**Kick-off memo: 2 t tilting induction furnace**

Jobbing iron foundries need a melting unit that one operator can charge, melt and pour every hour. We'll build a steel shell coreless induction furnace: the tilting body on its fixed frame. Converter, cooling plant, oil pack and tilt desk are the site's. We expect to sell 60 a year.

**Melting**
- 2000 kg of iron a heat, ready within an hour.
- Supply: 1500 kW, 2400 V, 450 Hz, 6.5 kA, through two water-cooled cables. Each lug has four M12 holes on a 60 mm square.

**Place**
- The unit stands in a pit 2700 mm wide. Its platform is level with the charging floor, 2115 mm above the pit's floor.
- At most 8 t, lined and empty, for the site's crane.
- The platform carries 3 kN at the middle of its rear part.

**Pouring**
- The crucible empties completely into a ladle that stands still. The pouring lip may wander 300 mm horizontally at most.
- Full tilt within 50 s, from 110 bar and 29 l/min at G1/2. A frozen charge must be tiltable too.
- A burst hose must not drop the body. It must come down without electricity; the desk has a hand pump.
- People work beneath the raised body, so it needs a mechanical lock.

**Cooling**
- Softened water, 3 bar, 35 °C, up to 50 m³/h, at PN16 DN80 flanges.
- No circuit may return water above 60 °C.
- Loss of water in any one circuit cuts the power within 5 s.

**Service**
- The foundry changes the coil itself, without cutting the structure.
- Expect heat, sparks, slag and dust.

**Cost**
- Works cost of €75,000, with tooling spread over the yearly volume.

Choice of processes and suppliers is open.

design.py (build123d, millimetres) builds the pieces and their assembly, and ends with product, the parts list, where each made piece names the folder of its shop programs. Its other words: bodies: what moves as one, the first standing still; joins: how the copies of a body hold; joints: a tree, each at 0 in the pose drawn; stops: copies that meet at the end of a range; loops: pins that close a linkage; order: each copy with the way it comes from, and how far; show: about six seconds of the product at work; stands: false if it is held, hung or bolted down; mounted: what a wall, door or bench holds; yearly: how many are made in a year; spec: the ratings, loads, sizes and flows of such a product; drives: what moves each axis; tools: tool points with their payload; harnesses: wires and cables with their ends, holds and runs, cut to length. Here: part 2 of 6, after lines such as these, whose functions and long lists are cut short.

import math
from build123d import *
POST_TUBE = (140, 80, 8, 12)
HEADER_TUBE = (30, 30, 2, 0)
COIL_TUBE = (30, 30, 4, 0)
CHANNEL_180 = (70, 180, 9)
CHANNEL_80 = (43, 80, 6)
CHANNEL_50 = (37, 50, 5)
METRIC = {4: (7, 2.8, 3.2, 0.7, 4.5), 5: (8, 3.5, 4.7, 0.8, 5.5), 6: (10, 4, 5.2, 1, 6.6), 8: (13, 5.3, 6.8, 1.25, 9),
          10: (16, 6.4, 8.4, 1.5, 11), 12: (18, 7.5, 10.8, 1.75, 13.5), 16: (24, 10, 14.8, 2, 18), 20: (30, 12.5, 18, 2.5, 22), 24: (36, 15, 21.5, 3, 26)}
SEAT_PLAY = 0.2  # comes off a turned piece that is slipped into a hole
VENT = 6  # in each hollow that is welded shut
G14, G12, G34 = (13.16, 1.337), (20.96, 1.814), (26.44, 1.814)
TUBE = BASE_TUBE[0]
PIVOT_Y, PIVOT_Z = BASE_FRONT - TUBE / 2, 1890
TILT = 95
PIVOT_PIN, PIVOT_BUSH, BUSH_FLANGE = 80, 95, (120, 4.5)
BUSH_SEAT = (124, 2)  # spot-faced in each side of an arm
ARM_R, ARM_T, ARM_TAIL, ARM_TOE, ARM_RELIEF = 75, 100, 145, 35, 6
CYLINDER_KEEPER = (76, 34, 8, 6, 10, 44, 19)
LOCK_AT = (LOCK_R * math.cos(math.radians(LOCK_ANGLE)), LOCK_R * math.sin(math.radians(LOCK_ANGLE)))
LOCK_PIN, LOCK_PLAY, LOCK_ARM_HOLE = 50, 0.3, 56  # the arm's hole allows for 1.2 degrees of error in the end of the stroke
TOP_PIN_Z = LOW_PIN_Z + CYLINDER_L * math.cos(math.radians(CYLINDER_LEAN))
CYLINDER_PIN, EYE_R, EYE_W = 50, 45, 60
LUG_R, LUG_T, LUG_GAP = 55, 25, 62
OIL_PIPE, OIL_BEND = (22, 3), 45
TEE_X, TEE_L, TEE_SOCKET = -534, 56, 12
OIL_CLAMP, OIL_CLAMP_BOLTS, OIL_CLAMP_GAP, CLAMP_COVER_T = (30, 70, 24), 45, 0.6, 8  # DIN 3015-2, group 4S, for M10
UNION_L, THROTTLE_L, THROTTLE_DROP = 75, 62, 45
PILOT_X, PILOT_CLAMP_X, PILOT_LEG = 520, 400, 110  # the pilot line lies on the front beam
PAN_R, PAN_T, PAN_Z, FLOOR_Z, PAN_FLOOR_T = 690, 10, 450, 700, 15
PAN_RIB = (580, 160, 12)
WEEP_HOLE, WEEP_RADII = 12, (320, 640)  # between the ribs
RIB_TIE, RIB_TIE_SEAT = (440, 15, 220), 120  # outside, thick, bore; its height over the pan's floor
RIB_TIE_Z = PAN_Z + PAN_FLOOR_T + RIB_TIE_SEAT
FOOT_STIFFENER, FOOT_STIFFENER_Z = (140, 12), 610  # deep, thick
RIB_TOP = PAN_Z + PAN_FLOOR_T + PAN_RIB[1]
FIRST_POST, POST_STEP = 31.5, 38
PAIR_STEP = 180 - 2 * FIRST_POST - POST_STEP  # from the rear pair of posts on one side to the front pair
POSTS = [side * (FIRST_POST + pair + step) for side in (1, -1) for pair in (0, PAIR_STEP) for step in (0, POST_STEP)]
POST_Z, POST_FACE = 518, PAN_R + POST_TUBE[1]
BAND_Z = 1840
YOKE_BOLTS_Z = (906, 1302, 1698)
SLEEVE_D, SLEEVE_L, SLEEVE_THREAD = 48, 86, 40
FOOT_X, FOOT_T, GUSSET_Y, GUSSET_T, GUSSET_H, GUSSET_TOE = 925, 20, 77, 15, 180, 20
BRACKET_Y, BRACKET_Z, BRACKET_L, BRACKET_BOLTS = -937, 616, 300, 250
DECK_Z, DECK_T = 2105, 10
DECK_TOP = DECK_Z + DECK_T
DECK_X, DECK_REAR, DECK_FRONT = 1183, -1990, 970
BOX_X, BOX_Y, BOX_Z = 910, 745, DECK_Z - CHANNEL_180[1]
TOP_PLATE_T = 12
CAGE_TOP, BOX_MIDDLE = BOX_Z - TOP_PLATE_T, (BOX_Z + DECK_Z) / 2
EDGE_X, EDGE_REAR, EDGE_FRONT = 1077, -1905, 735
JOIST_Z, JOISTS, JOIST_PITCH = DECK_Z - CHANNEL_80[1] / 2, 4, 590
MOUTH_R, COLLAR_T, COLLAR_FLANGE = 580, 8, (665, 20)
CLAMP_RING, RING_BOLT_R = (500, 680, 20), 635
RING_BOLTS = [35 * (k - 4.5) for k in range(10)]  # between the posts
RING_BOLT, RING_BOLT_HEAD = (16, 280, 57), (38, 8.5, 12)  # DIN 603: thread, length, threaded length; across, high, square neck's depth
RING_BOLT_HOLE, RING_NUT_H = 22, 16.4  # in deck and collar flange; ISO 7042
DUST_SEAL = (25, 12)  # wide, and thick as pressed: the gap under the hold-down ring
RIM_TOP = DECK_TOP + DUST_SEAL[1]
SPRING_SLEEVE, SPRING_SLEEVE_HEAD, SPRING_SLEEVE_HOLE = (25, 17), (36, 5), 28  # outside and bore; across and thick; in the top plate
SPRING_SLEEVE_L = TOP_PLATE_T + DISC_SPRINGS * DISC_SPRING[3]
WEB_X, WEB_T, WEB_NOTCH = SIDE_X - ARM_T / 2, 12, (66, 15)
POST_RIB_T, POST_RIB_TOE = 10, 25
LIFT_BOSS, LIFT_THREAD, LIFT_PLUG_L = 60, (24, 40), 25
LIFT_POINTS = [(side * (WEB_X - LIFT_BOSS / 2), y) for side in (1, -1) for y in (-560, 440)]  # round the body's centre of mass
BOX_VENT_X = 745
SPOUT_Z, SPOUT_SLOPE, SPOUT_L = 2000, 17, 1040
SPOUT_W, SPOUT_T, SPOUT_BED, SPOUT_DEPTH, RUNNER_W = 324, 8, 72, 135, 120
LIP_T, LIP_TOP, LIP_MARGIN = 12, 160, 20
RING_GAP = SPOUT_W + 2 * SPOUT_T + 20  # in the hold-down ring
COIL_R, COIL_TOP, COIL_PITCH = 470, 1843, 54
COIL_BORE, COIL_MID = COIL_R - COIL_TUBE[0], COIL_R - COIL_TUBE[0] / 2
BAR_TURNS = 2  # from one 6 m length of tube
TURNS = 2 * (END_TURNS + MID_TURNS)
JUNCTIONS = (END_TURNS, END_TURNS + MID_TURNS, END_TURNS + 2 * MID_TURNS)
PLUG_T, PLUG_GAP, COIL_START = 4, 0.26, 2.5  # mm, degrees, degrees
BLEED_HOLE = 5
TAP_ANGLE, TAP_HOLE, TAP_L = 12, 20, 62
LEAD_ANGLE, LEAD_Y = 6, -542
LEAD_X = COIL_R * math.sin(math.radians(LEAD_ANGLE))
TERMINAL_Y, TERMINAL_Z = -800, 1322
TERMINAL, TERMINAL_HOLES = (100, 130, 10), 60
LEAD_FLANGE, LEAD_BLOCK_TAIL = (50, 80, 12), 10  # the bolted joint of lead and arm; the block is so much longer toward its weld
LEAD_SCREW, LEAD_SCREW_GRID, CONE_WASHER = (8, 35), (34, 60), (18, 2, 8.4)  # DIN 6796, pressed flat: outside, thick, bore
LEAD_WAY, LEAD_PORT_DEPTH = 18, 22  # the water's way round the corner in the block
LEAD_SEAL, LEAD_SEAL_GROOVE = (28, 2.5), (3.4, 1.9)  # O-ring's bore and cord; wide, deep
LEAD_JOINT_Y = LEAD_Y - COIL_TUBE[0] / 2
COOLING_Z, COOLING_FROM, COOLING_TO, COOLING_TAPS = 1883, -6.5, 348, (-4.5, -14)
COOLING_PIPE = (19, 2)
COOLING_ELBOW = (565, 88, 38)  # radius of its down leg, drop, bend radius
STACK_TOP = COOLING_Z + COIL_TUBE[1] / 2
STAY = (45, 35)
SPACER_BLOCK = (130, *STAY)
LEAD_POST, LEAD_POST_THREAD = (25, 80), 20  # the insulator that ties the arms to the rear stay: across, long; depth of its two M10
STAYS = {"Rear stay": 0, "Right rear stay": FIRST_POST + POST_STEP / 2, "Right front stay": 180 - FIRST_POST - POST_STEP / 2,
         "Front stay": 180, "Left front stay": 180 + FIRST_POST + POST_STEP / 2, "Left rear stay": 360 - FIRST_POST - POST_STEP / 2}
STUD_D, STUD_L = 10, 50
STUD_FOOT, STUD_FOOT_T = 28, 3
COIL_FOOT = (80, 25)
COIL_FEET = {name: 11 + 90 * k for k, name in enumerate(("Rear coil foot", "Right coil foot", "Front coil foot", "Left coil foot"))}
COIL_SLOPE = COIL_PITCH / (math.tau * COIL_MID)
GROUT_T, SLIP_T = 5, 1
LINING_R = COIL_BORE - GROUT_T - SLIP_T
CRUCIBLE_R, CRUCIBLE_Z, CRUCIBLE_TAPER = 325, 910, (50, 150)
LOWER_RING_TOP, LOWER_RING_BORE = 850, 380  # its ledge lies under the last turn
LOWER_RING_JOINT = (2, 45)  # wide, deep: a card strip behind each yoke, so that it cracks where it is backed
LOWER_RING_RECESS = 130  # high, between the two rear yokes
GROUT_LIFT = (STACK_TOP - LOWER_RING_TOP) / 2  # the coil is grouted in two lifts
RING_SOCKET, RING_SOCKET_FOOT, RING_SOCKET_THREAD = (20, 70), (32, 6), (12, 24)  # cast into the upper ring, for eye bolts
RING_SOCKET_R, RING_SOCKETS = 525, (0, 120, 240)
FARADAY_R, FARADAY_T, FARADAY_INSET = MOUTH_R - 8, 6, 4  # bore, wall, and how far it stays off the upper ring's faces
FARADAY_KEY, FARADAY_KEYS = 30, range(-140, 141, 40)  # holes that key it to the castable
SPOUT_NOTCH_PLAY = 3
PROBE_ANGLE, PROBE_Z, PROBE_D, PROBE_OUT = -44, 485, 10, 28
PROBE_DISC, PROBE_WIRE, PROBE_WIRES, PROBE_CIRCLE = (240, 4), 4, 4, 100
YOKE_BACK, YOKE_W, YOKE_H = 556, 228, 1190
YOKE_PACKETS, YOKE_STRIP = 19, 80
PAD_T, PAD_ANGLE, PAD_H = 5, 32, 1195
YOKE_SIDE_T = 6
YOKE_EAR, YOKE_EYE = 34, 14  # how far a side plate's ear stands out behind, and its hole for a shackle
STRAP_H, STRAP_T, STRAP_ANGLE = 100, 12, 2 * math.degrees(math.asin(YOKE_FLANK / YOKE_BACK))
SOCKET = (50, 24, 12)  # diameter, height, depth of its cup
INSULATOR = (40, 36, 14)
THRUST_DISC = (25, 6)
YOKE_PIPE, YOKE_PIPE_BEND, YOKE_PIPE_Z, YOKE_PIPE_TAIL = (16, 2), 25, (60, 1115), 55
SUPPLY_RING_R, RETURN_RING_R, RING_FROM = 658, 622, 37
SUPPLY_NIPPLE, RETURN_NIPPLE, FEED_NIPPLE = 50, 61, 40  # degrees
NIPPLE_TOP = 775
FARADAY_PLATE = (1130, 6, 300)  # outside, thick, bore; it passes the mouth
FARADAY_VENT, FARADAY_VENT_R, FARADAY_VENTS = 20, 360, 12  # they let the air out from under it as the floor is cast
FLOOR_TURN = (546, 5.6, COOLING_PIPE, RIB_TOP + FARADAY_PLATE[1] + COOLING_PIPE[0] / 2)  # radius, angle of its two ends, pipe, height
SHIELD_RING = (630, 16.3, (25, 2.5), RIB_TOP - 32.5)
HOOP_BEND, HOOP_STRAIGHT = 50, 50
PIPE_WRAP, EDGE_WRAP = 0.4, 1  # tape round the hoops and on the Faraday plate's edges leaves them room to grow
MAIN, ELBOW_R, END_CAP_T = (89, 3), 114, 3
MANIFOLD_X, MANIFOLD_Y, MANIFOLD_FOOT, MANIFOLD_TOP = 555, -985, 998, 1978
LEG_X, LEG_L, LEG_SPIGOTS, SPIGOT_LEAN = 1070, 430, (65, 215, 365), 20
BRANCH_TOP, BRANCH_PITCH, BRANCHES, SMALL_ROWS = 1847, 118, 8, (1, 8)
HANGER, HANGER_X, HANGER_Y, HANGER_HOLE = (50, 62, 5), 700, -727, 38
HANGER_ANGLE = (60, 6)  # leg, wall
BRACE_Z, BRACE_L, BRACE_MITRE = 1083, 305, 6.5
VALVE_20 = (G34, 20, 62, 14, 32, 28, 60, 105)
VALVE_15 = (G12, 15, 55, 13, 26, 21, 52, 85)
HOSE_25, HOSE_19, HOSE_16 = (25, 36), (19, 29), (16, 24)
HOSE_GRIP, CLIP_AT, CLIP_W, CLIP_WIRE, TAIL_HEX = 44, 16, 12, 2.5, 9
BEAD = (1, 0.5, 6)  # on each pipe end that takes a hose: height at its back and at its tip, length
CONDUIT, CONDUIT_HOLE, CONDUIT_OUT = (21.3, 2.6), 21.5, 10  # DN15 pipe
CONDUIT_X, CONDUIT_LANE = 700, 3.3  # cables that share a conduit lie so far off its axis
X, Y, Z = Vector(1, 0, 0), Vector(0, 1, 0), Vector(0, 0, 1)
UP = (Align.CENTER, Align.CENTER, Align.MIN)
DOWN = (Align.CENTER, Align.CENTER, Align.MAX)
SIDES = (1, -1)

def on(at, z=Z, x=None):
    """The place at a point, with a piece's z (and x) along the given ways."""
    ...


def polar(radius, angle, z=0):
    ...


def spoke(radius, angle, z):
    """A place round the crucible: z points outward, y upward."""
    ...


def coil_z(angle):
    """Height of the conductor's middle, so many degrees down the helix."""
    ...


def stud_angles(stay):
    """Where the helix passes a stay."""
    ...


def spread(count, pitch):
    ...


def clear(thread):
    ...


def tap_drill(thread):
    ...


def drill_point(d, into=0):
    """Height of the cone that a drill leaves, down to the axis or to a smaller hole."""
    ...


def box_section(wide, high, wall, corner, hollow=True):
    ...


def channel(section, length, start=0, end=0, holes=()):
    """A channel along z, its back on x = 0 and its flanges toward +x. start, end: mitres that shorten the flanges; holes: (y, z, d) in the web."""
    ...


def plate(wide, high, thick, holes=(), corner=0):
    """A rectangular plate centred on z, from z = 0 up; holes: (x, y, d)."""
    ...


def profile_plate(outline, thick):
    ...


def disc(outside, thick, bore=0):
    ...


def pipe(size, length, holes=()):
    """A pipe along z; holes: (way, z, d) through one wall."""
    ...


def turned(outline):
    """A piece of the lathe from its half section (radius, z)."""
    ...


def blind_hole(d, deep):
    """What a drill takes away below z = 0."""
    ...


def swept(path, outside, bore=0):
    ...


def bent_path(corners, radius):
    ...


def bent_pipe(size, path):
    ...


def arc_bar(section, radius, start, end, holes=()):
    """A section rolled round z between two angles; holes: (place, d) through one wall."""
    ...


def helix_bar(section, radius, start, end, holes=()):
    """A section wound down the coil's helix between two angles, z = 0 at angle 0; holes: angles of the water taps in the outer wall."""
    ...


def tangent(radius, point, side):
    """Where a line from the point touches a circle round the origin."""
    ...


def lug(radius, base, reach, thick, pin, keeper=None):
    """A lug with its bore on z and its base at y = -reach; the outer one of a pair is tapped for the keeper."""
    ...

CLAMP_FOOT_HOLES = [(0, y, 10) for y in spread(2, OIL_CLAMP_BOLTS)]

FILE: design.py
def pilot_path():
    """From its seat in the tee along the front beam, and round to the rear; the left one is turned over."""
    x = PILOT_X - TEE_L / 2 + TEE_SOCKET
    return bent_path([(0, 0, 0), (x, 0, 0), (x, -PILOT_LEG, 0)], OIL_BEND)


def make_pilot_pipe():
    return bent_pipe(OIL_PIPE, pilot_path())


def make_oil_tee():
    with BuildPart() as tee:
        Cylinder(16, TEE_L, rotation=(0, 90, 0))
        Cylinder(15, 30, align=UP)
        Cylinder(OIL_PIPE[0] / 2 - OIL_PIPE[1], TEE_L, rotation=(0, 90, 0), mode=Mode.SUBTRACT)
        Cylinder(7, 30, align=UP, mode=Mode.SUBTRACT)
        with Locations(*[on((side * TEE_L / 2, 0, 0), side * X) for side in SIDES]):
            Cylinder(OIL_PIPE[0] / 2 + 0.1, TEE_SOCKET, align=DOWN, mode=Mode.SUBTRACT)
        with Locations((0, 0, 30)):
            Cylinder(G12[0] / 2, 16, align=DOWN, mode=Mode.SUBTRACT)  # ISO 1179 port G1/2, from the power pack
    return tee.part


def oil_union(bore):
    with BuildPart() as union:
        Cylinder(14.5, UNION_L, align=UP)
        with BuildSketch(Plane.XY.offset(16)):
            RegularPolygon(16, 6, major_radius=False, rotation=30)
        extrude(amount=24)
        Cylinder(bore / 2, UNION_L, align=UP, mode=Mode.SUBTRACT)
        Cylinder(OIL_PIPE[0] / 2 + 0.1, TEE_SOCKET, align=UP, mode=Mode.SUBTRACT)
    return union.part


def make_pipe_clamp_half():
    """The halves stand a gap apart, so that the bolts draw them onto the pipe."""
    with BuildPart() as half:
        add(plate(*OIL_CLAMP, [(x, y, clear(d)) for x, y, d in CLAMP_FOOT_HOLES]))
        Cylinder(OIL_PIPE[0] / 2, OIL_CLAMP[0], rotation=(0, 90, 0), mode=Mode.SUBTRACT)
        split(bisect_by=Plane.XY.offset(OIL_CLAMP_GAP / 2))
    return half.part


def make_clamp_cover():
    return plate(*OIL_CLAMP[:2], CLAMP_COVER_T, [(x, y, clear(d)) for x, y, d in CLAMP_FOOT_HOLES], 2)


# ---------------------------------------------------------------- cage

def make_pan_floor():
    """Its holes let the steam out as the floor is dried, and a leak from the buried pipes drain and show."""
    ribs = sorted(angle % 360 for angle in POSTS)
    bays = [(a + b) / 2 for a, b in zip(ribs, [*ribs[1:], ribs[0] + 360])]
    with BuildPart() as floor:
        with BuildSketch():
            Circle(PAN_R - PAN_T)
            with Locations(*[polar(radius, angle) for radius in WEEP_RADII for angle in bays]):
                Circle(WEEP_HOLE / 2, mode=Mode.SUBTRACT)
        extrude(amount=PAN_FLOOR_T)
    return floor.part


def make_pan_shell():
    return pipe((2 * PAN_R, PAN_T), FLOOR_Z - PAN_Z, [(polar(1, PROBE_ANGLE), PROBE_Z - PAN_Z, clear(10))])


def make_pan_rib():
    """Its origin is its foot at the shell; the round notch takes the shield ring, and the tie lies on its inner end."""
    long, high, thick = PAN_RIB
    radius, _, (d, _), z = SHIELD_RING
    root, floor = PAN_R - PAN_T, z - d / 2 - PAN_Z - PAN_FLOOR_T
    with BuildPart() as rib:
        with BuildSketch():
            Polygon((0, 0), (0, high), (-long / 3, high), (RIB_TIE[0] / 2 + thick - root, RIB_TIE_SEAT), (-long, RIB_TIE_SEAT), (-long, 0), align=None)
            with Locations((radius - root, floor)):
                RectangleRounded(d + 1, high, d / 2, align=(Align.CENTER, Align.MIN), mode=Mode.SUBTRACT)
        extrude(amount=thick)
    return rib.part


def make_rib_tie():
    """It joins the ribs' inner ends, so that they carry the crucible as beams from wall to wall."""
    return disc(*RIB_TIE)


def make_foot_stiffener():
    """A shelf between two ribs, on +x: it backs the shell where a foot's gussets push on it."""
    deep, thick = FOOT_STIFFENER
    with BuildPart() as shelf:
        with BuildSketch():
            Circle(PAN_R - PAN_T)
            split(bisect_by=Plane.YZ.offset(PAN_R - PAN_T - deep))
            for side in SIDES:
                inward = (-side * Y).rotate(Axis.Z, side * (PAIR_STEP - POST_STEP) / 2)
                split(bisect_by=Plane(inward * PAN_RIB[2] / 2, z_dir=inward))
        extrude(amount=thick)
    return shelf.part


def make_post():
    """Its foot stays open, as vent and drain."""
    with BuildPart() as post:
        extrude(box_section(*POST_TUBE), CAGE_TOP - POST_Z)
        with Locations(*[on((0, 0, z - POST_Z), Y) for z in YOKE_BOLTS_Z]):
            Cylinder(SLEEVE_D / 2, POST_TUBE[1], mode=Mode.SUBTRACT)
    return post.part


def make_bolt_sleeve():
    r, plain = (SLEEVE_D - SEAT_PLAY) / 2, SLEEVE_L - SLEEVE_THREAD
    return turned([(clear(20) / 2, 0), (r - 1, 0), (r, 1), (r, SLEEVE_L - 2), (r - 2, SLEEVE_L), (10, SLEEVE_L), (10, plain), (clear(20) / 2, plain - drill_point(clear(20), 20))])


def make_top_band():
    return pipe((2 * PAN_R, PAN_T), CAGE_TOP - BAND_Z)


def make_foot_sole():
    """Its origin is the middle of its outer edge; the inner edge follows the pan."""
    with BuildPart() as sole:
        with BuildSketch():
            Rectangle(FOOT_X / 2, TUBE, align=(Align.MAX, Align.CENTER))
            with Locations((-FOOT_X, 0)):
                Circle(PAN_R, mode=Mode.SUBTRACT)
        extrude(amount=FOOT_T)
    return sole.part


GUSSET_ROOT = math.sqrt(PAN_R ** 2 - GUSSET_Y ** 2)


def make_foot_gusset():
    long = FOOT_X - GUSSET_ROOT
    return profile_plate([(0, 0), (long, 0), (long, GUSSET_TOE), (0, GUSSET_H)], GUSSET_T)


BRACKET_ROOT = -math.sqrt(PAN_R ** 2 - (BRACKET_L / 2) ** 2)
BRACKET_MITRE = 10.8  # the pan's slope under a leg


def make_bracket_leg():
    return channel(CHANNEL_80, BRACKET_ROOT - BRACKET_Y - CHANNEL_80[0] - 0.35, start=BRACKET_MITRE)


def make_bracket_bar():
    """The power cables' cleat is bolted to it on site."""
    return channel(CHANNEL_80, BRACKET_L, holes=[(0, BRACKET_L / 2 + z, clear(12)) for z in spread(2, BRACKET_BOLTS)])


BRACE_ROOT = polar(POST_FACE, FIRST_POST, BRACE_Z)
BRACE_WAY = polar(1, FIRST_POST - BRACE_MITRE)
BRACE_REACH = (Vector(MANIFOLD_X, MANIFOLD_Y, BRACE_Z) - BRACE_ROOT).dot(BRACE_WAY) - MAIN[0] / 2


def make_manifold_brace():
    return channel(CHANNEL_50, BRACE_L, start=BRACE_MITRE, holes=[(0, BRACE_REACH - HANGER_HOLE, clear(12))])


# ---------------------------------------------------------------- platform and spout

def make_top_plate():
    sleeves = [(at.X, at.Y, SPRING_SLEEVE_HOLE) for at in (polar(RING_BOLT_R, angle) for angle in RING_BOLTS)]
    return plate(2 * BOX_X, 2 * BOX_Y, TOP_PLATE_T, [(0, 0, 2 * MOUTH_R), *sleeves, *[(side * BOX_VENT_X, 0, 2 * VENT) for side in SIDES]])


def make_box_web():
    """With the side girder it forms a closed beam from the ram's lugs to the pivot arm; its ends reach into the cross girders."""
    long, high = 2 * (BOX_Y - CHANNEL_180[2]), CHANNEL_180[1]
    with BuildPart() as web:
        with BuildSketch():
            Rectangle(long, high)
            with GridLocations(long, high, 2, 2):
                RectangleRounded(2 * WEB_NOTCH[0], 2 * WEB_NOTCH[1], WEB_T / 2, mode=Mode.SUBTRACT)
        extrude(amount=WEB_T)
    return web.part


def make_post_rib():
    """It stands over a post and hangs it from the collar; its origin is its foot at the collar."""
    root, high = MOUTH_R + COLLAR_T, CHANNEL_180[1] - COLLAR_FLANGE[1]
    return profile_plate([(0, 0), (POST_FACE - root, 0), (POST_FACE - root, POST_RIB_TOE), (COLLAR_FLANGE[0] - root, high), (0, high)], POST_RIB_T)


LIFT_DRILL_DEPTH = LIFT_THREAD[1] + 3 * METRIC[LIFT_THREAD[0]][3]


def make_lifting_boss():
    """It takes an M24 swivel hoist ring of 4 t; in service a plug, set flush with weak thread lock, keeps the slag out."""
    (thread, deep), r, high = LIFT_THREAD, LIFT_BOSS / 2, DECK_TOP - BOX_Z
    core, floor = tap_drill(thread), high - LIFT_DRILL_DEPTH
    return turned([(0, 0), (r, 0), (r, high - 4), (r - 4, high), (thread / 2, high), (thread / 2, high - deep), (core / 2, high - deep), (core / 2, floor), (0, floor - drill_point(core))])


GIRDER_HOLES = [(0, BOX_X + x, CONDUIT_HOLE) for x in (-CONDUIT_X, CONDUIT_X)]


def make_rear_girder():
    return channel(CHANNEL_180, 2 * BOX_X, 45, 45, GIRDER_HOLES)


def make_side_girder():
    return channel(CHANNEL_180, 2 * BOX_Y, 45, 45)


def make_front_girder():
    return channel(CHANNEL_180, BOX_X - SPOUT_W / 2 - SPOUT_T, 45, holes=GIRDER_HOLES[:1])


def make_rear_edge_beam():
    return channel(CHANNEL_80, 2 * EDGE_X, 45, 45)


SIDE_HANGER_Z = MANIFOLD_TOP + math.sqrt((MAIN[0] / 2) ** 2 - (EDGE_X - LEG_X) ** 2)


def make_side_edge_beam():
    return channel(CHANNEL_80, EDGE_FRONT - EDGE_REAR, 45, holes=[(0, HANGER_Y - EDGE_REAR, clear(12))])


def make_joist():
    return channel(CHANNEL_80, -BOX_Y - EDGE_REAR - CHANNEL_80[0])


def make_outrigger():
    return channel(CHANNEL_80, EDGE_X - BOX_X - CHANNEL_80[0])


def make_deck():
    with BuildPart() as deck:
        with BuildSketch():
            with Locations((0, (DECK_REAR + DECK_FRONT) / 2)):
                Rectangle(2 * DECK_X, DECK_FRONT - DECK_REAR)
            Circle(MOUTH_R, mode=Mode.SUBTRACT)
            Rectangle(SPOUT_W + 2 * SPOUT_T, DECK_FRONT, align=(Align.CENTER, Align.MIN), mode=Mode.SUBTRACT)
            with Locations(*[polar(RING_BOLT_R, angle) for angle in RING_BOLTS]):
                Circle(RING_BOLT_HOLE / 2, mode=Mode.SUBTRACT)
            with Locations(*LIFT_POINTS):
                Circle(LIFT_BOSS / 2 + 0.15, mode=Mode.SUBTRACT)
        extrude(amount=DECK_T)
    return deck.part


def open_ring(bore, rim, thick, gap):
    """A flat ring round the mouth, open at the spout."""
    with BuildPart() as ring:
        with BuildSketch():
            Circle(rim)
            Circle(bore, mode=Mode.SUBTRACT)
            Rectangle(gap, rim + 1, align=(Align.CENTER, Align.MIN), mode=Mode.SUBTRACT)
        extrude(amount=thick)
    return ring.part


def make_collar_flange():
    with BuildPart() as flange:
        add(open_ring(MOUTH_R + COLLAR_T, *COLLAR_FLANGE, SPOUT_W + 2 * SPOUT_T))
        with Locations(*[polar(RING_BOLT_R, angle) for angle in RING_BOLTS]):
            Cylinder(RING_BOLT_HOLE / 2, COLLAR_FLANGE[1], align=UP, mode=Mode.SUBTRACT)
    return flange.part


def make_hold_down_ring():
    square = RING_BOLT[0] + 1
    with BuildPart() as ring:
        add(open_ring(*CLAMP_RING, RING_GAP))
        with Locations(*[polar(RING_BOLT_R, angle) for angle in RING_BOLTS]):
            Box(square, square, CLAMP_RING[2], align=UP, mode=Mode.SUBTRACT)
    return ring.part


def make_spring_sleeve():
    """It guides the disc springs and floats in the top plate's hole, so the nut alone sets them."""
    (outside, bore), (head, thick), long = SPRING_SLEEVE, SPRING_SLEEVE_HEAD, SPRING_SLEEVE_L
    return turned([(bore / 2, 0), (outside / 2 - 0.5, 0), (outside / 2, 0.5), (outside / 2, long), (head / 2, long), (head / 2, long + thick), (bore / 2, long + thick)])


def make_dust_seal():
    """A strip laid under the hold-down ring's rim, which keeps splashes out of the gap and the bolts' holes."""
    radius = CLAMP_RING[1] - DUST_SEAL[0] / 2 - 2
    end = 180 - math.degrees(math.asin(RING_GAP / 2 / radius))
    with BuildPart() as seal:
        with Locations((0, 0, DUST_SEAL[1] / 2)):
            add(arc_bar(box_section(*DUST_SEAL, 0, 0, hollow=False), radius, -end, end))
    return seal.part


SPOUT_WAY = Vector(0, math.cos(math.radians(SPOUT_SLOPE)), math.sin(math.radians(SPOUT_SLOPE)))
SPOUT = Plane(origin=(0, CRUCIBLE_R, SPOUT_Z), x_dir=-X, z_dir=SPOUT_WAY)  # y is up from the runner's floor
SPOUT_ROOT = math.sqrt((MOUTH_R + COLLAR_T) ** 2 - (SPOUT_W / 2) ** 2)
SPOUT_FLOOR_FROM = 255


def spout_z(y, above):
    """Height at y of the plane that lies so far above the runner's floor."""
    return SPOUT_Z + ((y - CRUCIBLE_R) * SPOUT_WAY.Z + above) / SPOUT_WAY.Y


def spout_prism(runner, drop):
    """The spout's whole section, or only its runner, along the spout; lowered by drop into a piece's own coordinates."""
    with BuildPart() as prism:
        with BuildSketch(Plane(origin=SPOUT.origin - Z * drop, x_dir=-X, z_dir=SPOUT_WAY).offset(SPOUT_L)):
            if runner:
                with Locations((0, SPOUT_DEPTH)):
                    SlotOverall(2 * SPOUT_DEPTH, RUNNER_W, rotation=90)
            else:
                with Locations((0, (SPOUT_DEPTH - SPOUT_BED) / 2)):
                    Rectangle(SPOUT_W, SPOUT_DEPTH + SPOUT_BED)
        extrude(amount=-SPOUT_L - 60)
    return prism.part


COLLAR_SILL = round(spout_z(SPOUT_ROOT - 15, -SPOUT_BED)) - BOX_Z


def make_collar():
    with BuildPart() as collar:
        add(pipe((2 * (MOUTH_R + COLLAR_T), COLLAR_T), DECK_Z - BOX_Z))
        with Locations((0, MOUTH_R, COLLAR_SILL)):
            Box(SPOUT_W, MOUTH_R, CHANNEL_180[1], align=UP, mode=Mode.SUBTRACT)
    return collar.part


def make_spout_side():
    """Its origin is its foot at the collar."""
    under = -SPOUT_BED - SPOUT_T
    tips = [SPOUT.from_local_coords((0, above, SPOUT_L)) for above in (under, SPOUT_DEPTH)]
    outline = [(SPOUT_ROOT, BOX_Z), (BOX_Y, BOX_Z), (BOX_Y, spout_z(BOX_Y, under)), *[(tip.Y, tip.Z) for tip in tips], (SPOUT_ROOT, spout_z(SPOUT_ROOT, SPOUT_DEPTH))]
    return profile_plate([(y - SPOUT_ROOT, z - BOX_Z) for y, z in outline], SPOUT_T)


def make_spout_floor():
    return plate(SPOUT_W, SPOUT_L - SPOUT_FLOOR_FROM, SPOUT_T)


def make_spout_lip():
    """It keeps the lining in the trough when the furnace pours, and stands back from the stream; y = 0 is the runner's floor."""
    under = SPOUT_BED + SPOUT_T
    with BuildPart() as lip:
        with BuildSketch():
            with Locations((0, (LIP_TOP - under) / 2)):
                RectangleRounded(SPOUT_W + 2 * SPOUT_T, LIP_TOP + under, LIP_T / 2)
            with Locations((0, LIP_TOP)):
                SlotOverall(2 * (LIP_TOP + LIP_MARGIN), RUNNER_W + 2 * LIP_MARGIN, rotation=90, mode=Mode.SUBTRACT)
        extrude(amount=LIP_T)
    return lip.part


SADDLE_H = spout_z(BOX_Y - SPOUT_T, -SPOUT_BED - SPOUT_T) - BOX_Z


def make_spout_saddle():
    return plate(SPOUT_W, SADDLE_H, SPOUT_T)


ARM_TIP = (BOX_Y - PIVOT_Y - ARM_TAIL, CAGE_TOP - PIVOT_Z - ARM_TOE)
ARM_LOCK_AT = Vector(LOCK_AT).rotate(Axis.Z, TILT)

def make_pivot_arm():
    """Its bore is on z; it wraps the front edge of the platform's box. At full tilt the second hole lies before the lock pin."""
    back, under, top = BOX_Y - PIVOT_Y, CAGE_TOP - PIVOT_Z, DECK_Z - PIVOT_Z
    crown = (-10, top)
    with BuildPart() as arm:
        with BuildSketch():
            Circle(ARM_R)
            Polygon(ARM_TIP, tangent(ARM_R, ARM_TIP, 1), tangent(ARM_R, crown, -1), crown, (back, top), (back, under), (back - ARM_TAIL, under), align=None)
            with Locations((back, under)):
                Circle(ARM_RELIEF, mode=Mode.SUBTRACT)
            Circle(PIVOT_BUSH / 2, mode=Mode.SUBTRACT)  # H7, bored in line after welding
            with Locations(ARM_LOCK_AT):
                Circle(LOCK_ARM_HOLE / 2, mode=Mode.SUBTRACT)
        extrude(amount=ARM_T)
        with Locations((0, 0, 0), (0, 0, ARM_T)):
            Cylinder(BUSH_SEAT[0] / 2, 2 * BUSH_SEAT[1], mode=Mode.SUBTRACT)
    return arm.part


def make_inner_head_lug(keeper=None):
    return lug(LUG_R, 200, CAGE_TOP - TOP_PIN_Z, LUG_T, CYLINDER_PIN, keeper)


def make_outer_head_lug():
    return make_inner_head_lug(CYLINDER_KEEPER)


def make_hanger_lug():
    """A length of angle along z: the leg on x is welded under the deck, the leg on y takes the tab."""
    leg, wall = HANGER_ANGLE
    with BuildPart() as angle:
        add(profile_plate([(0, 0), (leg, 0), (leg, wall), (wall, wall), (wall, leg), (0, leg)], HANGER[0]))
        with Locations(on((0, DECK_Z - JOIST_Z, HANGER[0] / 2), X)):
            Cylinder(clear(12) / 2, wall, align=UP, mode=Mode.SUBTRACT)
    return angle.part


# ---------------------------------------------------------------- coil

# The lengths that the coil is joined from: the angles of start, end and water taps
WINDINGS = {"Lead winding": (COIL_START, 360 * BAR_TURNS, [LEAD_ANGLE]), "Tapped winding": (PLUG_GAP, 360 * BAR_TURNS, [TAP_ANGLE]), "Plain winding": (0, 360, [])}


def winding(name):
    """The upper end of a water section as drawn; its lower end is the same piece, turned over."""
    return helix_bar(box_section(*COIL_TUBE), COIL_MID, *WINDINGS[name])


def make_lead_winding():
    return winding("Lead winding")


def make_tapped_winding():
    return winding("Tapped winding")


def make_plain_winding():
    return winding("Plain winding")


def make_coil_plug():
    """It shuts each end of the coil."""
    return plate(*COIL_TUBE[:2], PLUG_T)


def make_section_plug():
    """Brazed between two sections, it carries the current and parts the water; its hole passes 0.25 l/s from tap to tap, which cools the tube between them."""
    return plate(*COIL_TUBE[:2], PLUG_T, [(0, 0, BLEED_HOLE)])


def beaded_nipple(spigot, deep, length):
    """A tail for a 25 hose; its spigot goes into the wall below z = 0."""
    r, bore = HOSE_25[0] / 2, TAP_HOLE / 2 - 2
    return turned([(bore, -deep), (spigot / 2, -deep), (spigot / 2, 0), (r, 0), (r, length - 9), (r + 0.7, length - 8), (r - 0.5, length), (bore, length)])


def hose_bead(d):
    """A ring that is slipped over a pipe and fused to its end face, z = 0; the hose's clip sits behind it."""
    r, (back, tip, long) = d / 2, BEAD
    return turned([(r + 0.05, -long), (r + back, -long), (r + back, -long / 2), (r + tip, 0), (r + 0.05, 0)])


def make_hose_bead_16():
    return hose_bead(HOSE_16[0])


def make_hose_bead_19():
    return hose_bead(HOSE_19[0])


def make_hose_bead_25():
    return hose_bead(HOSE_25[0])


def make_coil_nipple():
    return beaded_nipple(TAP_HOLE - 0.1, COIL_TUBE[2], TAP_L)


def make_lead_nipple():
    return beaded_nipple(TAP_HOLE - 0.1, PLUG_T, HOSE_GRIP)


def lead_root(side):
    return polar(COIL_R, side * LEAD_ANGLE, coil_z(LEAD_ANGLE if side > 0 else 360 * TURNS - LEAD_ANGLE))


LEAD_BLOCK_END = LEAD_FLANGE[1] / 2 + LEAD_BLOCK_TAIL
LEAD_SCREWS = [(x, y) for x in spread(2, LEAD_SCREW_GRID[0]) for y in spread(2, LEAD_SCREW_GRID[1])]
# The leads are of the coil's tube, mitred and welded through: length on the axis, and the slant of the first and of the last cut
LEAD_TUBES = {"Lead stub": (lead_root(1).Y - LEAD_Y, {"mitre": -LEAD_ANGLE}, {"bevel": 45}),
              "Upper lead": (lead_root(1).Z - TERMINAL_Z - LEAD_BLOCK_END, {"bevel": -45}, {}),
              "Lower lead": (TERMINAL_Z - lead_root(-1).Z - LEAD_BLOCK_END, {"bevel": -45}, {}),
              "Terminal arm": (LEAD_JOINT_Y - LEAD_FLANGE[2] - TERMINAL_Y - PLUG_T, {}, {})}
LEADS = ("Upper lead", "Lower lead")


def lead_tube(name):
    """Along z; a mitre slants a cut along x, a bevel along y."""
    length, *cuts = LEAD_TUBES[name]
    with BuildPart() as tube:
        with BuildSketch(Plane.XY.offset(-COIL_TUBE[0])):
            add(box_section(*COIL_TUBE))
        extrude(amount=length + 2 * COIL_TUBE[0])
        for z, cut, keep in zip((0, length), cuts, (Keep.TOP, Keep.BOTTOM)):
            split(bisect_by=Plane((0, 0, z), z_dir=Z.rotate(Axis.Y, -cut.get("mitre", 0)).rotate(Axis.X, cut.get("bevel", 0))), keep=keep)
    return tube.part


def make_lead_stub():
    return lead_tube("Lead stub")


def make_upper_lead():
    return lead_tube("Upper lead")


def make_lower_lead():
    return lead_tube("Lower lead")


def make_terminal_arm():
    return lead_tube("Terminal arm")


def make_lead_block():
    """Its contact face is z = 0, and the lead is welded to its end at +y."""
    (wide, high, _), deep = LEAD_FLANGE, COIL_TUBE[0]
    with BuildPart() as block:
        with Locations((0, LEAD_BLOCK_TAIL / 2)):
            Box(wide, high + LEAD_BLOCK_TAIL, deep, align=DOWN)
        add(blind_hole(TAP_HOLE, LEAD_PORT_DEPTH), mode=Mode.SUBTRACT)
        with Locations(on((0, LEAD_BLOCK_END, -deep / 2), Y)):
            add(blind_hole(LEAD_WAY, LEAD_BLOCK_END), mode=Mode.SUBTRACT)
        with Locations(*LEAD_SCREWS):
            Cylinder(LEAD_SCREW[0] / 2, deep, align=DOWN, mode=Mode.SUBTRACT)
    return block.part


def make_arm_flange():
    """Its contact face is z = 0, and the arm is welded to its back. Four screws at 12 Nm press it on with 10 MPa; it carries 2.3 A/mm2."""
    (bore, cord), (wide, deep) = LEAD_SEAL, LEAD_SEAL_GROOVE
    with BuildPart() as flange:
        with Locations((0, 0, -LEAD_FLANGE[2])):
            add(plate(*LEAD_FLANGE, [(0, 0, TAP_HOLE), *[(x, y, clear(LEAD_SCREW[0])) for x, y in LEAD_SCREWS]]))
        with BuildSketch():
            Circle(bore / 2 + cord)
            Circle(bore / 2 + cord - wide, mode=Mode.SUBTRACT)
        extrude(amount=-deep, mode=Mode.SUBTRACT)
    return flange.part


def make_lead_seal():
    bore, cord = LEAD_SEAL
    with BuildPart() as ring:
        Torus((bore + cord) / 2, cord / 2)
    return ring.part


def make_lead_cap():
    return plate(*COIL_TUBE[:2], PLUG_T, [(0, 0, TAP_HOLE)])


def make_terminal_plate():
    """The lug of a water-cooled cable is bolted to it with four M12."""
    return plate(*TERMINAL, [(x, y - 10, clear(12)) for x in spread(2, TERMINAL_HOLES) for y in spread(2, TERMINAL_HOLES)], 4)


def make_terminal_spacer():
    return plate(*SPACER_BLOCK, [(side * LEAD_X, 0, clear(10)) for side in SIDES])


SPACER_Z = TERMINAL_Z + COIL_TUBE[1] / 2 + STUD_FOOT_T
LEAD_POST_Z = coil_z(360 * JUNCTIONS[1])


def make_lead_cleat():
    """A second spacer, with a cross hole for the bolt that draws it onto the lead post."""
    with BuildPart() as cleat:
        add(make_terminal_spacer())
        with Locations(on((0, 0, LEAD_POST_Z - SPACER_Z), Y)):
            Cylinder(clear(10) / 2, SPACER_BLOCK[1], mode=Mode.SUBTRACT)
    return cleat.part


LEAD_POST_DRILL_DEPTH = LEAD_POST_THREAD + 3 * METRIC[STUD_D][3]


def make_lead_post():
    """It passes between the two lead blocks."""
    with BuildPart() as post:
        add(disc(*LEAD_POST))
        with Locations(on((0, 0, 0), -Z), on((0, 0, LEAD_POST[1]))):
            add(blind_hole(tap_drill(STUD_D), LEAD_POST_DRILL_DEPTH), mode=Mode.SUBTRACT)
            Cylinder(STUD_D / 2, LEAD_POST_THREAD, align=DOWN, mode=Mode.SUBTRACT)
    return post.part


def make_cooling_turn():
    return arc_bar(box_section(*COIL_TUBE), COIL_MID, COOLING_FROM, COOLING_TO, [(spoke(COIL_MID, angle, 0), HOSE_19[0] + 0.1) for angle in COOLING_TAPS])


def make_square_cap():
    return plate(*HEADER_TUBE[:2], END_CAP_T)


def cooling_elbow_path():
    radius, drop, bend = COOLING_ELBOW
    out = radius - COIL_R + COIL_TUBE[2]
    return bent_path([(0, 0, 0), (0, 0, out), (0, -drop, out)], bend)


def make_cooling_elbow():
    return bent_pipe(COOLING_PIPE, cooling_elbow_path())


STAY_H = STACK_TOP - FLOOR_Z


def stud_heights(name):
    return [COOLING_Z, *map(coil_z, stud_angles(STAYS[name]))]


def stay_holes(name):
    """The rear stay's last hole stays empty, since the coil ends short of it."""
    empty = [coil_z(360 * TURNS)] if name == "Rear stay" else []
    return [(0, z - FLOOR_Z - STAY_H / 2, clear(STUD_D)) for z in stud_heights(name) + empty]


def stay(name):
    """It stands on the floor and has a hole for the stud of each turn."""
    return plate(STAY[0], STAY_H, STAY[1], stay_holes(name))


def make_rear_stay():
    return stay("Rear stay")


def make_right_rear_stay():
    return stay("Right rear stay")


def make_right_front_stay():
    return stay("Right front stay")


def make_front_stay():
    return stay("Front stay")


def make_left_front_stay():
    return stay("Left front stay")


def make_left_rear_stay():
    return stay("Left rear stay")


def make_turn_grout():
    """Pressed into the gap between the turns, between two shutters."""
    section = box_section(COIL_TUBE[0] - 0.5, COIL_PITCH - COIL_TUBE[1] - 0.2, 0, 0, hollow=False)
    return helix_bar(section, COIL_MID - 0.15, COIL_START, 360 * (TURNS - 1) - COIL_START)


def make_top_grout():
    """It fills the wedge between the first turn and the level cooling turn, so that the lining is backed all round."""
    high = 2 * COIL_PITCH
    with BuildPart() as wedge:
        with Locations((0, 0, (COIL_TUBE[1] + high) / 2 + 0.1)):
            add(helix_bar(box_section(COIL_TUBE[0] - 0.5, high, 0, 0, hollow=False), COIL_MID - 0.15, COIL_START, 360 - COIL_START))
        split(bisect_by=Plane.XY.offset(COOLING_Z - COIL_TUBE[1] / 2 - COIL_TOP), keep=Keep.BOTTOM)
    return wedge.part


def coil_foot_height(name):
    return coil_z(360 * (TURNS - 1) + COIL_FEET[name]) - COIL_TUBE[1] / 2 - FLOOR_Z


def coil_foot(name):
    """It stands under the last turn, and its top follows the helix."""
    (wide, deep), high = COIL_FOOT, coil_foot_height(name)
    with BuildPart() as foot:
        with BuildSketch(Plane.XZ):
            Polygon((-wide / 2, 0), (wide / 2, 0), *[(x, high - x * COIL_SLOPE) for x in (wide / 2, -wide / 2)], align=None)
        extrude(amount=deep / 2, both=True)
    return foot.part


def make_rear_coil_foot():
    return coil_foot("Rear coil foot")


def make_right_coil_foot():
    return coil_foot("Right coil foot")


def make_front_coil_foot():
    return coil_foot("Front coil foot")


def make_left_coil_foot():
    return coil_foot("Left coil foot")


# ---------------------------------------------------------------- yokes

def make_yoke_stack():
    """The straps' crown is on y = 0. Strips of one width lie square to x, stacked on a form in packets that step round the coil's curve."""
    packet = YOKE_W / YOKE_PACKETS
    with BuildPart() as stack:
        with BuildSketch():
            for x in spread(YOKE_PACKETS, packet):
                face = YOKE_BACK - math.sqrt((COIL_R + PAD_T) ** 2 - max(abs(x) - packet / 2, 0) ** 2)
                with Locations((x, math.floor(10 * face) / 10)):
                    Rectangle(packet, YOKE_STRIP, align=(Align.CENTER, Align.MAX))
        extrude(amount=YOKE_H)
    return stack.part


def make_yoke_pad():
    return arc_bar(box_section(PAD_T, PAD_H, 0, 0, hollow=False), COIL_R + PAD_T / 2, -PAD_ANGLE / 2, PAD_ANGLE / 2)


def make_yoke_side():
    """Its origin is its foot at the back; the ear points away from the coil."""
    with BuildPart() as side:
        with BuildSketch() as outline:
            Polygon((0, 0), (YOKE_STRIP, 0), (YOKE_STRIP, YOKE_H), (-YOKE_EAR, YOKE_H), (-YOKE_EAR, YOKE_H - YOKE_EAR), (0, YOKE_H - YOKE_EAR), align=None)
            fillet(outline.vertices(), YOKE_SIDE_T)
            with Locations((-YOKE_EAR / 2, YOKE_H - YOKE_EAR / 2)):
                Circle(YOKE_EYE / 2, mode=Mode.SUBTRACT)
        extrude(amount=YOKE_SIDE_T)
    return side.part


def make_yoke_strap():
    return arc_bar(box_section(STRAP_T, STRAP_H, 0, 0, hollow=False), YOKE_BACK + STRAP_T / 2, -STRAP_ANGLE / 2, STRAP_ANGLE / 2)


def cup(d, high, deep, bore):
    return turned([(0, 0), (d / 2, 0), (d / 2, high - 1.5), (d / 2 - 1.5, high), (bore / 2, high), (bore / 2, high - deep), (0, high - deep)])


def make_yoke_socket():
    return cup(*SOCKET, INSULATOR[0])


def make_bolt_insulator():
    return cup(INSULATOR[0] - SEAT_PLAY, *INSULATOR[1:], THRUST_DISC[0])


def make_thrust_disc():
    return disc(THRUST_DISC[0] - SEAT_PLAY, THRUST_DISC[1])


def yoke_pipe_path():
    """It runs up a side plate and turns back at both ends into hose tails."""
    (low, high), out = YOKE_PIPE_Z, -2 * YOKE_PIPE_BEND
    with BuildLine(Plane.YZ) as path:
        Line((out, low + YOKE_PIPE_TAIL), (out, low))
        ThreePointArc((out, low), (out / 2, low - YOKE_PIPE_BEND), (0, low))
        Line((0, low), (0, high))
        ThreePointArc((0, high), (out / 2, high + YOKE_PIPE_BEND), (out, high))
        Line((out, high), (out, high - YOKE_PIPE_TAIL))
    return path.wire()


def make_yoke_pipe():
    return bent_pipe(YOKE_PIPE, yoke_pipe_path())


# ---------------------------------------------------------------- floor, its pipes, and the lining

RING_Z = RIB_TOP + HEADER_TUBE[1] / 2
NIPPLE_FOOT = RIB_TOP + HEADER_TUBE[1] - HEADER_TUBE[2]
# The yokes' ring mains: radius, and the angle and diameter of each nipple
RING_MAINS = {name: (radius, [(feed * FEED_NIPPLE, HOSE_25[0]), *[(side * (first + pair), HOSE_16[0]) for side in SIDES for pair in (0, PAIR_STEP)]])
              for name, radius, first, feed in (("Supply ring main", SUPPLY_RING_R, SUPPLY_NIPPLE, 1), ("Return ring main", RETURN_RING_R, RETURN_NIPPLE, -1))}


def ring_main(name):
    radius, nipples = RING_MAINS[name]
    return arc_bar(box_section(*HEADER_TUBE), radius, RING_FROM, 360 - RING_FROM, [(Pos(polar(radius, angle)), d + 0.1) for angle, d in nipples])


def make_supply_ring_main():
    return ring_main("Supply ring main")


def make_return_ring_main():
    return ring_main("Return ring main")


def make_floor_nipple():
    return pipe(YOKE_PIPE, NIPPLE_TOP - NIPPLE_FOOT)


def make_feed_nipple():
    return pipe(SHIELD_RING[2], NIPPLE_TOP - NIPPLE_FOOT)


def hoop_path(size):
    """A pipe that circles the floor on z = 0 and rises through it at both ends."""
    radius, end, _, z = size
    start, high = end + math.degrees(math.atan((HOOP_STRAIGHT + HOOP_BEND) / radius)), NIPPLE_TOP - z
    with BuildLine() as path:
        ThreePointArc(polar(radius, start), polar(radius, 180), polar(radius, -start))
        for side in SIDES:
            way = polar(1, side * (start - 90))
            foot = polar(radius, side * start) + way * HOOP_STRAIGHT
            Line(polar(radius, side * start), foot)
            knee = foot + (way + Z) * HOOP_BEND
            TangentArc(foot, knee, tangent=way)
            Line(knee, knee + Z * (high - HOOP_BEND))
    return path.wire()


def make_floor_cooling_turn():
    return bent_pipe(FLOOR_TURN[2], hoop_path(FLOOR_TURN))


def make_faraday_plate(wrap=0):
    """A closed copper ring on the ribs, cooled by the floor turn. Its current keeps the coil's lower end field out of tie, ribs and pan, and costs 0.5 kW; the tie stays at 130 C, the pan's floor at 90."""
    outside, thick, bore = FARADAY_PLATE
    with BuildPart() as ring:
        add(disc(outside + 2 * wrap, thick, bore))
        with PolarLocations(FARADAY_VENT_R, FARADAY_VENTS):
            Cylinder(FARADAY_VENT / 2 - wrap, thick, align=UP, mode=Mode.SUBTRACT)
    return ring.part


def make_shield_ring():
    """An open, water-cooled hoop, welded into all eight ribs: it takes the heat that reaches them from the hearth."""
    return bent_pipe(SHIELD_RING[2], hoop_path(SHIELD_RING))


def probe_path():
    """From the disc down through the floor and out through the pan, where its end is the M10 earth stud."""
    return bent_path([(0, 0, FLOOR_Z + PROBE_DISC[1] - PROBE_Z), (0, 0, 0), (0, -PAN_R - PROBE_OUT, 0)], 30)


def make_probe_rod():
    return swept(probe_path(), PROBE_D)


def make_probe_disc():
    with BuildPart() as spider:
        add(disc(*PROBE_DISC, PROBE_D + 0.2))
        with PolarLocations(PROBE_CIRCLE, PROBE_WIRES):
            Cylinder(PROBE_WIRE / 2 + 0.1, PROBE_DISC[1], align=UP, mode=Mode.SUBTRACT)
    return spider.part


def make_probe_wire():
    return disc(PROBE_WIRE, CRUCIBLE_Z - FLOOR_Z)


PROBE_PLACE = Pos(0, 0, PROBE_Z) * Rot(0, 0, PROBE_ANGLE)


def rib_place(angle):
    return on(polar(PAN_R - PAN_T - 0.03, angle, PAN_Z + PAN_FLOOR_T), polar(1, angle - 90), polar(1, angle)) * Pos(0, 0, -PAN_RIB[2] / 2)


FOOT_STIFFENER_PLACES = [on((0, 0, FOOT_STIFFENER_Z), Z, side * X) for side in SIDES]


def make_cast_floor():
    """Cast into the pan round the ribs, the pipes and the probe; its top is z = 0."""
    down, room = Pos(0, 0, -FLOOR_Z), box_section(HEADER_TUBE[0] + 0.2, HEADER_TUBE[1] + 0.2, 0, 0, hollow=False)
    inserts = [down * rib_place(angle) * make_pan_rib() for angle in POSTS] + [down * place * make_foot_stiffener() for place in FOOT_STIFFENER_PLACES]
    inserts += [down * Pos(0, 0, size[3]) * swept(hoop_path(size), size[2][0] + 2 * PIPE_WRAP) for size in (FLOOR_TURN, SHIELD_RING)]
    inserts += [down * Pos(0, 0, RIB_TIE_Z) * make_rib_tie(), down * Pos(0, 0, RIB_TOP) * make_faraday_plate(EDGE_WRAP), down * PROBE_PLACE * swept(probe_path(), PROBE_D + 0.2)]
    for radius, nipples in RING_MAINS.values():
        inserts.append(down * Pos(0, 0, RING_Z) * arc_bar(room, radius, RING_FROM - 0.3, 360.3 - RING_FROM))
        inserts += [down * Pos(polar(radius, angle, RING_Z)) * disc(d + 0.2, NIPPLE_TOP - RING_Z) for angle, d in nipples]
    with BuildPart() as floor:
        Cylinder(PAN_R - PAN_T - 0.1, FLOOR_Z - PAN_Z - PAN_FLOOR_T, align=DOWN)
        for insert in inserts:
            add(insert, mode=Mode.SUBTRACT)
    return floor.part


def make_lower_ring():
    """Cast once coil and yokes are set: it bears on all eight yoke pads, and its rim fills the wedge under the last turn, which cools it."""
    ledge, last_turn = LOWER_RING_TOP - FLOOR_Z, coil_z(360 * (TURNS - 1)) - COIL_TUBE[1] / 2 - FLOOR_Z
    outside, top, window = COIL_R - 0.1, last_turn - 0.5, FIRST_POST - PAD_ANGLE / 2
    with BuildPart() as ring:
        add(turned([(LOWER_RING_BORE, 0), (outside, 0), (outside, top), (COIL_BORE, top), (COIL_BORE, ledge), (LOWER_RING_BORE, ledge)]))
        with Locations((0, 0, last_turn + COIL_PITCH - 0.1)):
            add(helix_bar(box_section(2 * COIL_TUBE[0], 2 * COIL_PITCH, 0, 0, hollow=False), COIL_MID, 0, 361 - COIL_START), mode=Mode.SUBTRACT)
        with Locations(*[spoke(COIL_MID - COIL_FOOT[1] / 2, angle, 0) for angle in COIL_FEET.values()]):
            Box(COIL_FOOT[0] + 0.2, 2 * last_turn, COIL_TUBE[0], align=UP, mode=Mode.SUBTRACT)
        with Locations(*[spoke(COIL_R, angle, 0) for angle in POSTS]):
            Box(LOWER_RING_JOINT[0], 2 * last_turn, LOWER_RING_JOINT[1], align=DOWN, mode=Mode.SUBTRACT)
        add(arc_bar(box_section(2 * (COIL_TUBE[0] + 1), 2 * LOWER_RING_RECESS, 0, 0, hollow=False), COIL_R, -window, window), mode=Mode.SUBTRACT)
    return ring.part


RING_SOCKET_PLACES = [Pos(polar(RING_SOCKET_R, angle, RIM_TOP - STACK_TOP)) for angle in RING_SOCKETS]
RING_SOCKET_DRILL_DEPTH = RING_SOCKET_THREAD[1] + 3 * METRIC[RING_SOCKET_THREAD[0]][3]


def make_ring_socket(tapped=True):
    """Its mouth is z = 0; the foot anchors it in the castable."""
    (d, long), (foot, thick), (thread, deep) = RING_SOCKET, RING_SOCKET_FOOT, RING_SOCKET_THREAD
    core, floor = tap_drill(thread), -RING_SOCKET_DRILL_DEPTH
    hole = [(thread / 2, 0), (thread / 2, -deep), (core / 2, -deep), (core / 2, floor), (0, floor - drill_point(core))]
    return turned([(0, -long), (foot / 2, -long), (foot / 2, thick - long), (d / 2, 2 * thick - long), (d / 2, 0), *(hole if tapped else [(0, 0)])])


def spout_notch(radius):
    """Where the spout's lining passes a shell of this bore: half the angle of the notch, and the height of its sill."""
    half = math.asin((SPOUT_W / 2 + SPOUT_NOTCH_PLAY) / radius)
    return math.degrees(half), round(spout_z(radius * math.cos(half), -SPOUT_BED)) - SPOUT_NOTCH_PLAY


def notched_shell(radius, thick, foot, top):
    """A shell that is rolled from a flat with the spout's notch in it; z = 0 is its foot."""
    half, sill = spout_notch(radius)
    with BuildPart() as shell:
        add(pipe((2 * (radius + thick), thick), top - foot))
        with BuildSketch(Plane.XY.offset(sill - foot)):
            Polygon((0, 0), polar(2 * radius, 180 - half), polar(2 * radius, 180 + half), align=None)
        extrude(amount=top - sill, mode=Mode.SUBTRACT)
    return shell.part


UPPER_RING_H = RIM_TOP - STACK_TOP
FARADAY_FOOT, FARADAY_TOP = STACK_TOP + FARADAY_INSET, RIM_TOP - FARADAY_INSET


def make_faraday_ring():
    """A closed copper band, in which the upper ring is cast. Its current keeps the coil's end field out of the top plate and the collar, and costs 0.9 kW."""
    with BuildPart() as band:
        add(notched_shell(FARADAY_R, FARADAY_T, FARADAY_FOOT, FARADAY_TOP))
        with Locations(*[spoke(FARADAY_R, angle, (FARADAY_TOP - FARADAY_FOOT) / 2) for angle in FARADAY_KEYS]):
            Cylinder(FARADAY_KEY / 2, 4 * FARADAY_T, mode=Mode.SUBTRACT)
    return band.part


def make_upper_ring():
    """The hold-down ring covers its three lifting sockets."""
    with BuildPart() as ring:
        add(disc(2 * FARADAY_R, UPPER_RING_H, 2 * (COIL_BORE - GROUT_T)))
        with Locations(*[spoke(FARADAY_R, angle, UPPER_RING_H / 2) for angle in FARADAY_KEYS]):
            Cylinder(FARADAY_KEY / 2 - 0.1, 2 * FARADAY_T - 0.4)
        add(spout_prism(False, STACK_TOP), mode=Mode.SUBTRACT)
        for place in RING_SOCKET_PLACES:
            add(place * make_ring_socket(tapped=False), mode=Mode.SUBTRACT)
    return ring.part


def make_coil_grout():
    """One lift of the coat that lines the coil."""
    return disc(2 * (COIL_BORE - 0.1), GROUT_LIFT, 2 * (COIL_BORE - GROUT_T))


def make_slip_layer():
    """It reaches the rim's top, so that the lining grows upward without lifting the upper ring."""
    return notched_shell(LINING_R, SLIP_T, LOWER_RING_TOP, RIM_TOP)


def make_foot_slip():
    """It lines the lower ring, and keeps the sand out of its joints."""
    return pipe((2 * LOWER_RING_BORE, SLIP_T), LOWER_RING_TOP - FLOOR_Z)


def make_ledge_slip():
    return disc(2 * LINING_R - 1, SLIP_T, 2 * (LOWER_RING_BORE - SLIP_T))


def make_crucible_bottom():
    """Rammed first, and struck off level with the tips of the probe wires."""
    foot, step, top = LOWER_RING_BORE - SLIP_T, LOWER_RING_TOP + SLIP_T - FLOOR_Z, CRUCIBLE_Z - FLOOR_Z
    with BuildPart() as bottom:
        add(turned([(0, 0), (foot, 0), (foot, step), (LINING_R, step), (LINING_R, top), (0, top)]))
        Cylinder(PROBE_DISC[0] / 2, PROBE_DISC[1], align=UP, mode=Mode.SUBTRACT)
        with PolarLocations(PROBE_CIRCLE, PROBE_WIRES):
            Cylinder(PROBE_WIRE / 2, top, align=UP, mode=Mode.SUBTRACT)
    return bottom.part


def make_crucible_wall():
    """Rammed round a former that melts out in the first heat."""
    high, (toe, taper) = STACK_TOP - CRUCIBLE_Z, CRUCIBLE_TAPER
    return turned([(CRUCIBLE_R - toe, 0), (LINING_R, 0), (LINING_R, high), (CRUCIBLE_R, high), (CRUCIBLE_R, taper)])


def make_crucible_rim():
    """A wet mix that keeps the dry sand in when the furnace tilts; the runner starts in it."""
    with BuildPart() as rim:
        add(disc(2 * LINING_R, RIM_TOP - STACK_TOP, 2 * CRUCIBLE_R))
        add(spout_prism(True, STACK_TOP), mode=Mode.SUBTRACT)
    return rim.part


def make_spout_lining():
    with BuildPart() as lining:
        add(spout_prism(False, SPOUT_Z))
        add(spout_prism(True, SPOUT_Z), mode=Mode.SUBTRACT)
        Cylinder(LINING_R, SPOUT_L, mode=Mode.SUBTRACT)
    return lining.part


# ---------------------------------------------------------------- manifolds and risers

def valve_size(row):
    return VALVE_15 if row in SMALL_ROWS else VALVE_20


def seat(thread):
    """The drilled hole that a weld nipple stands in."""
    return math.ceil(thread[0] * 4) / 4
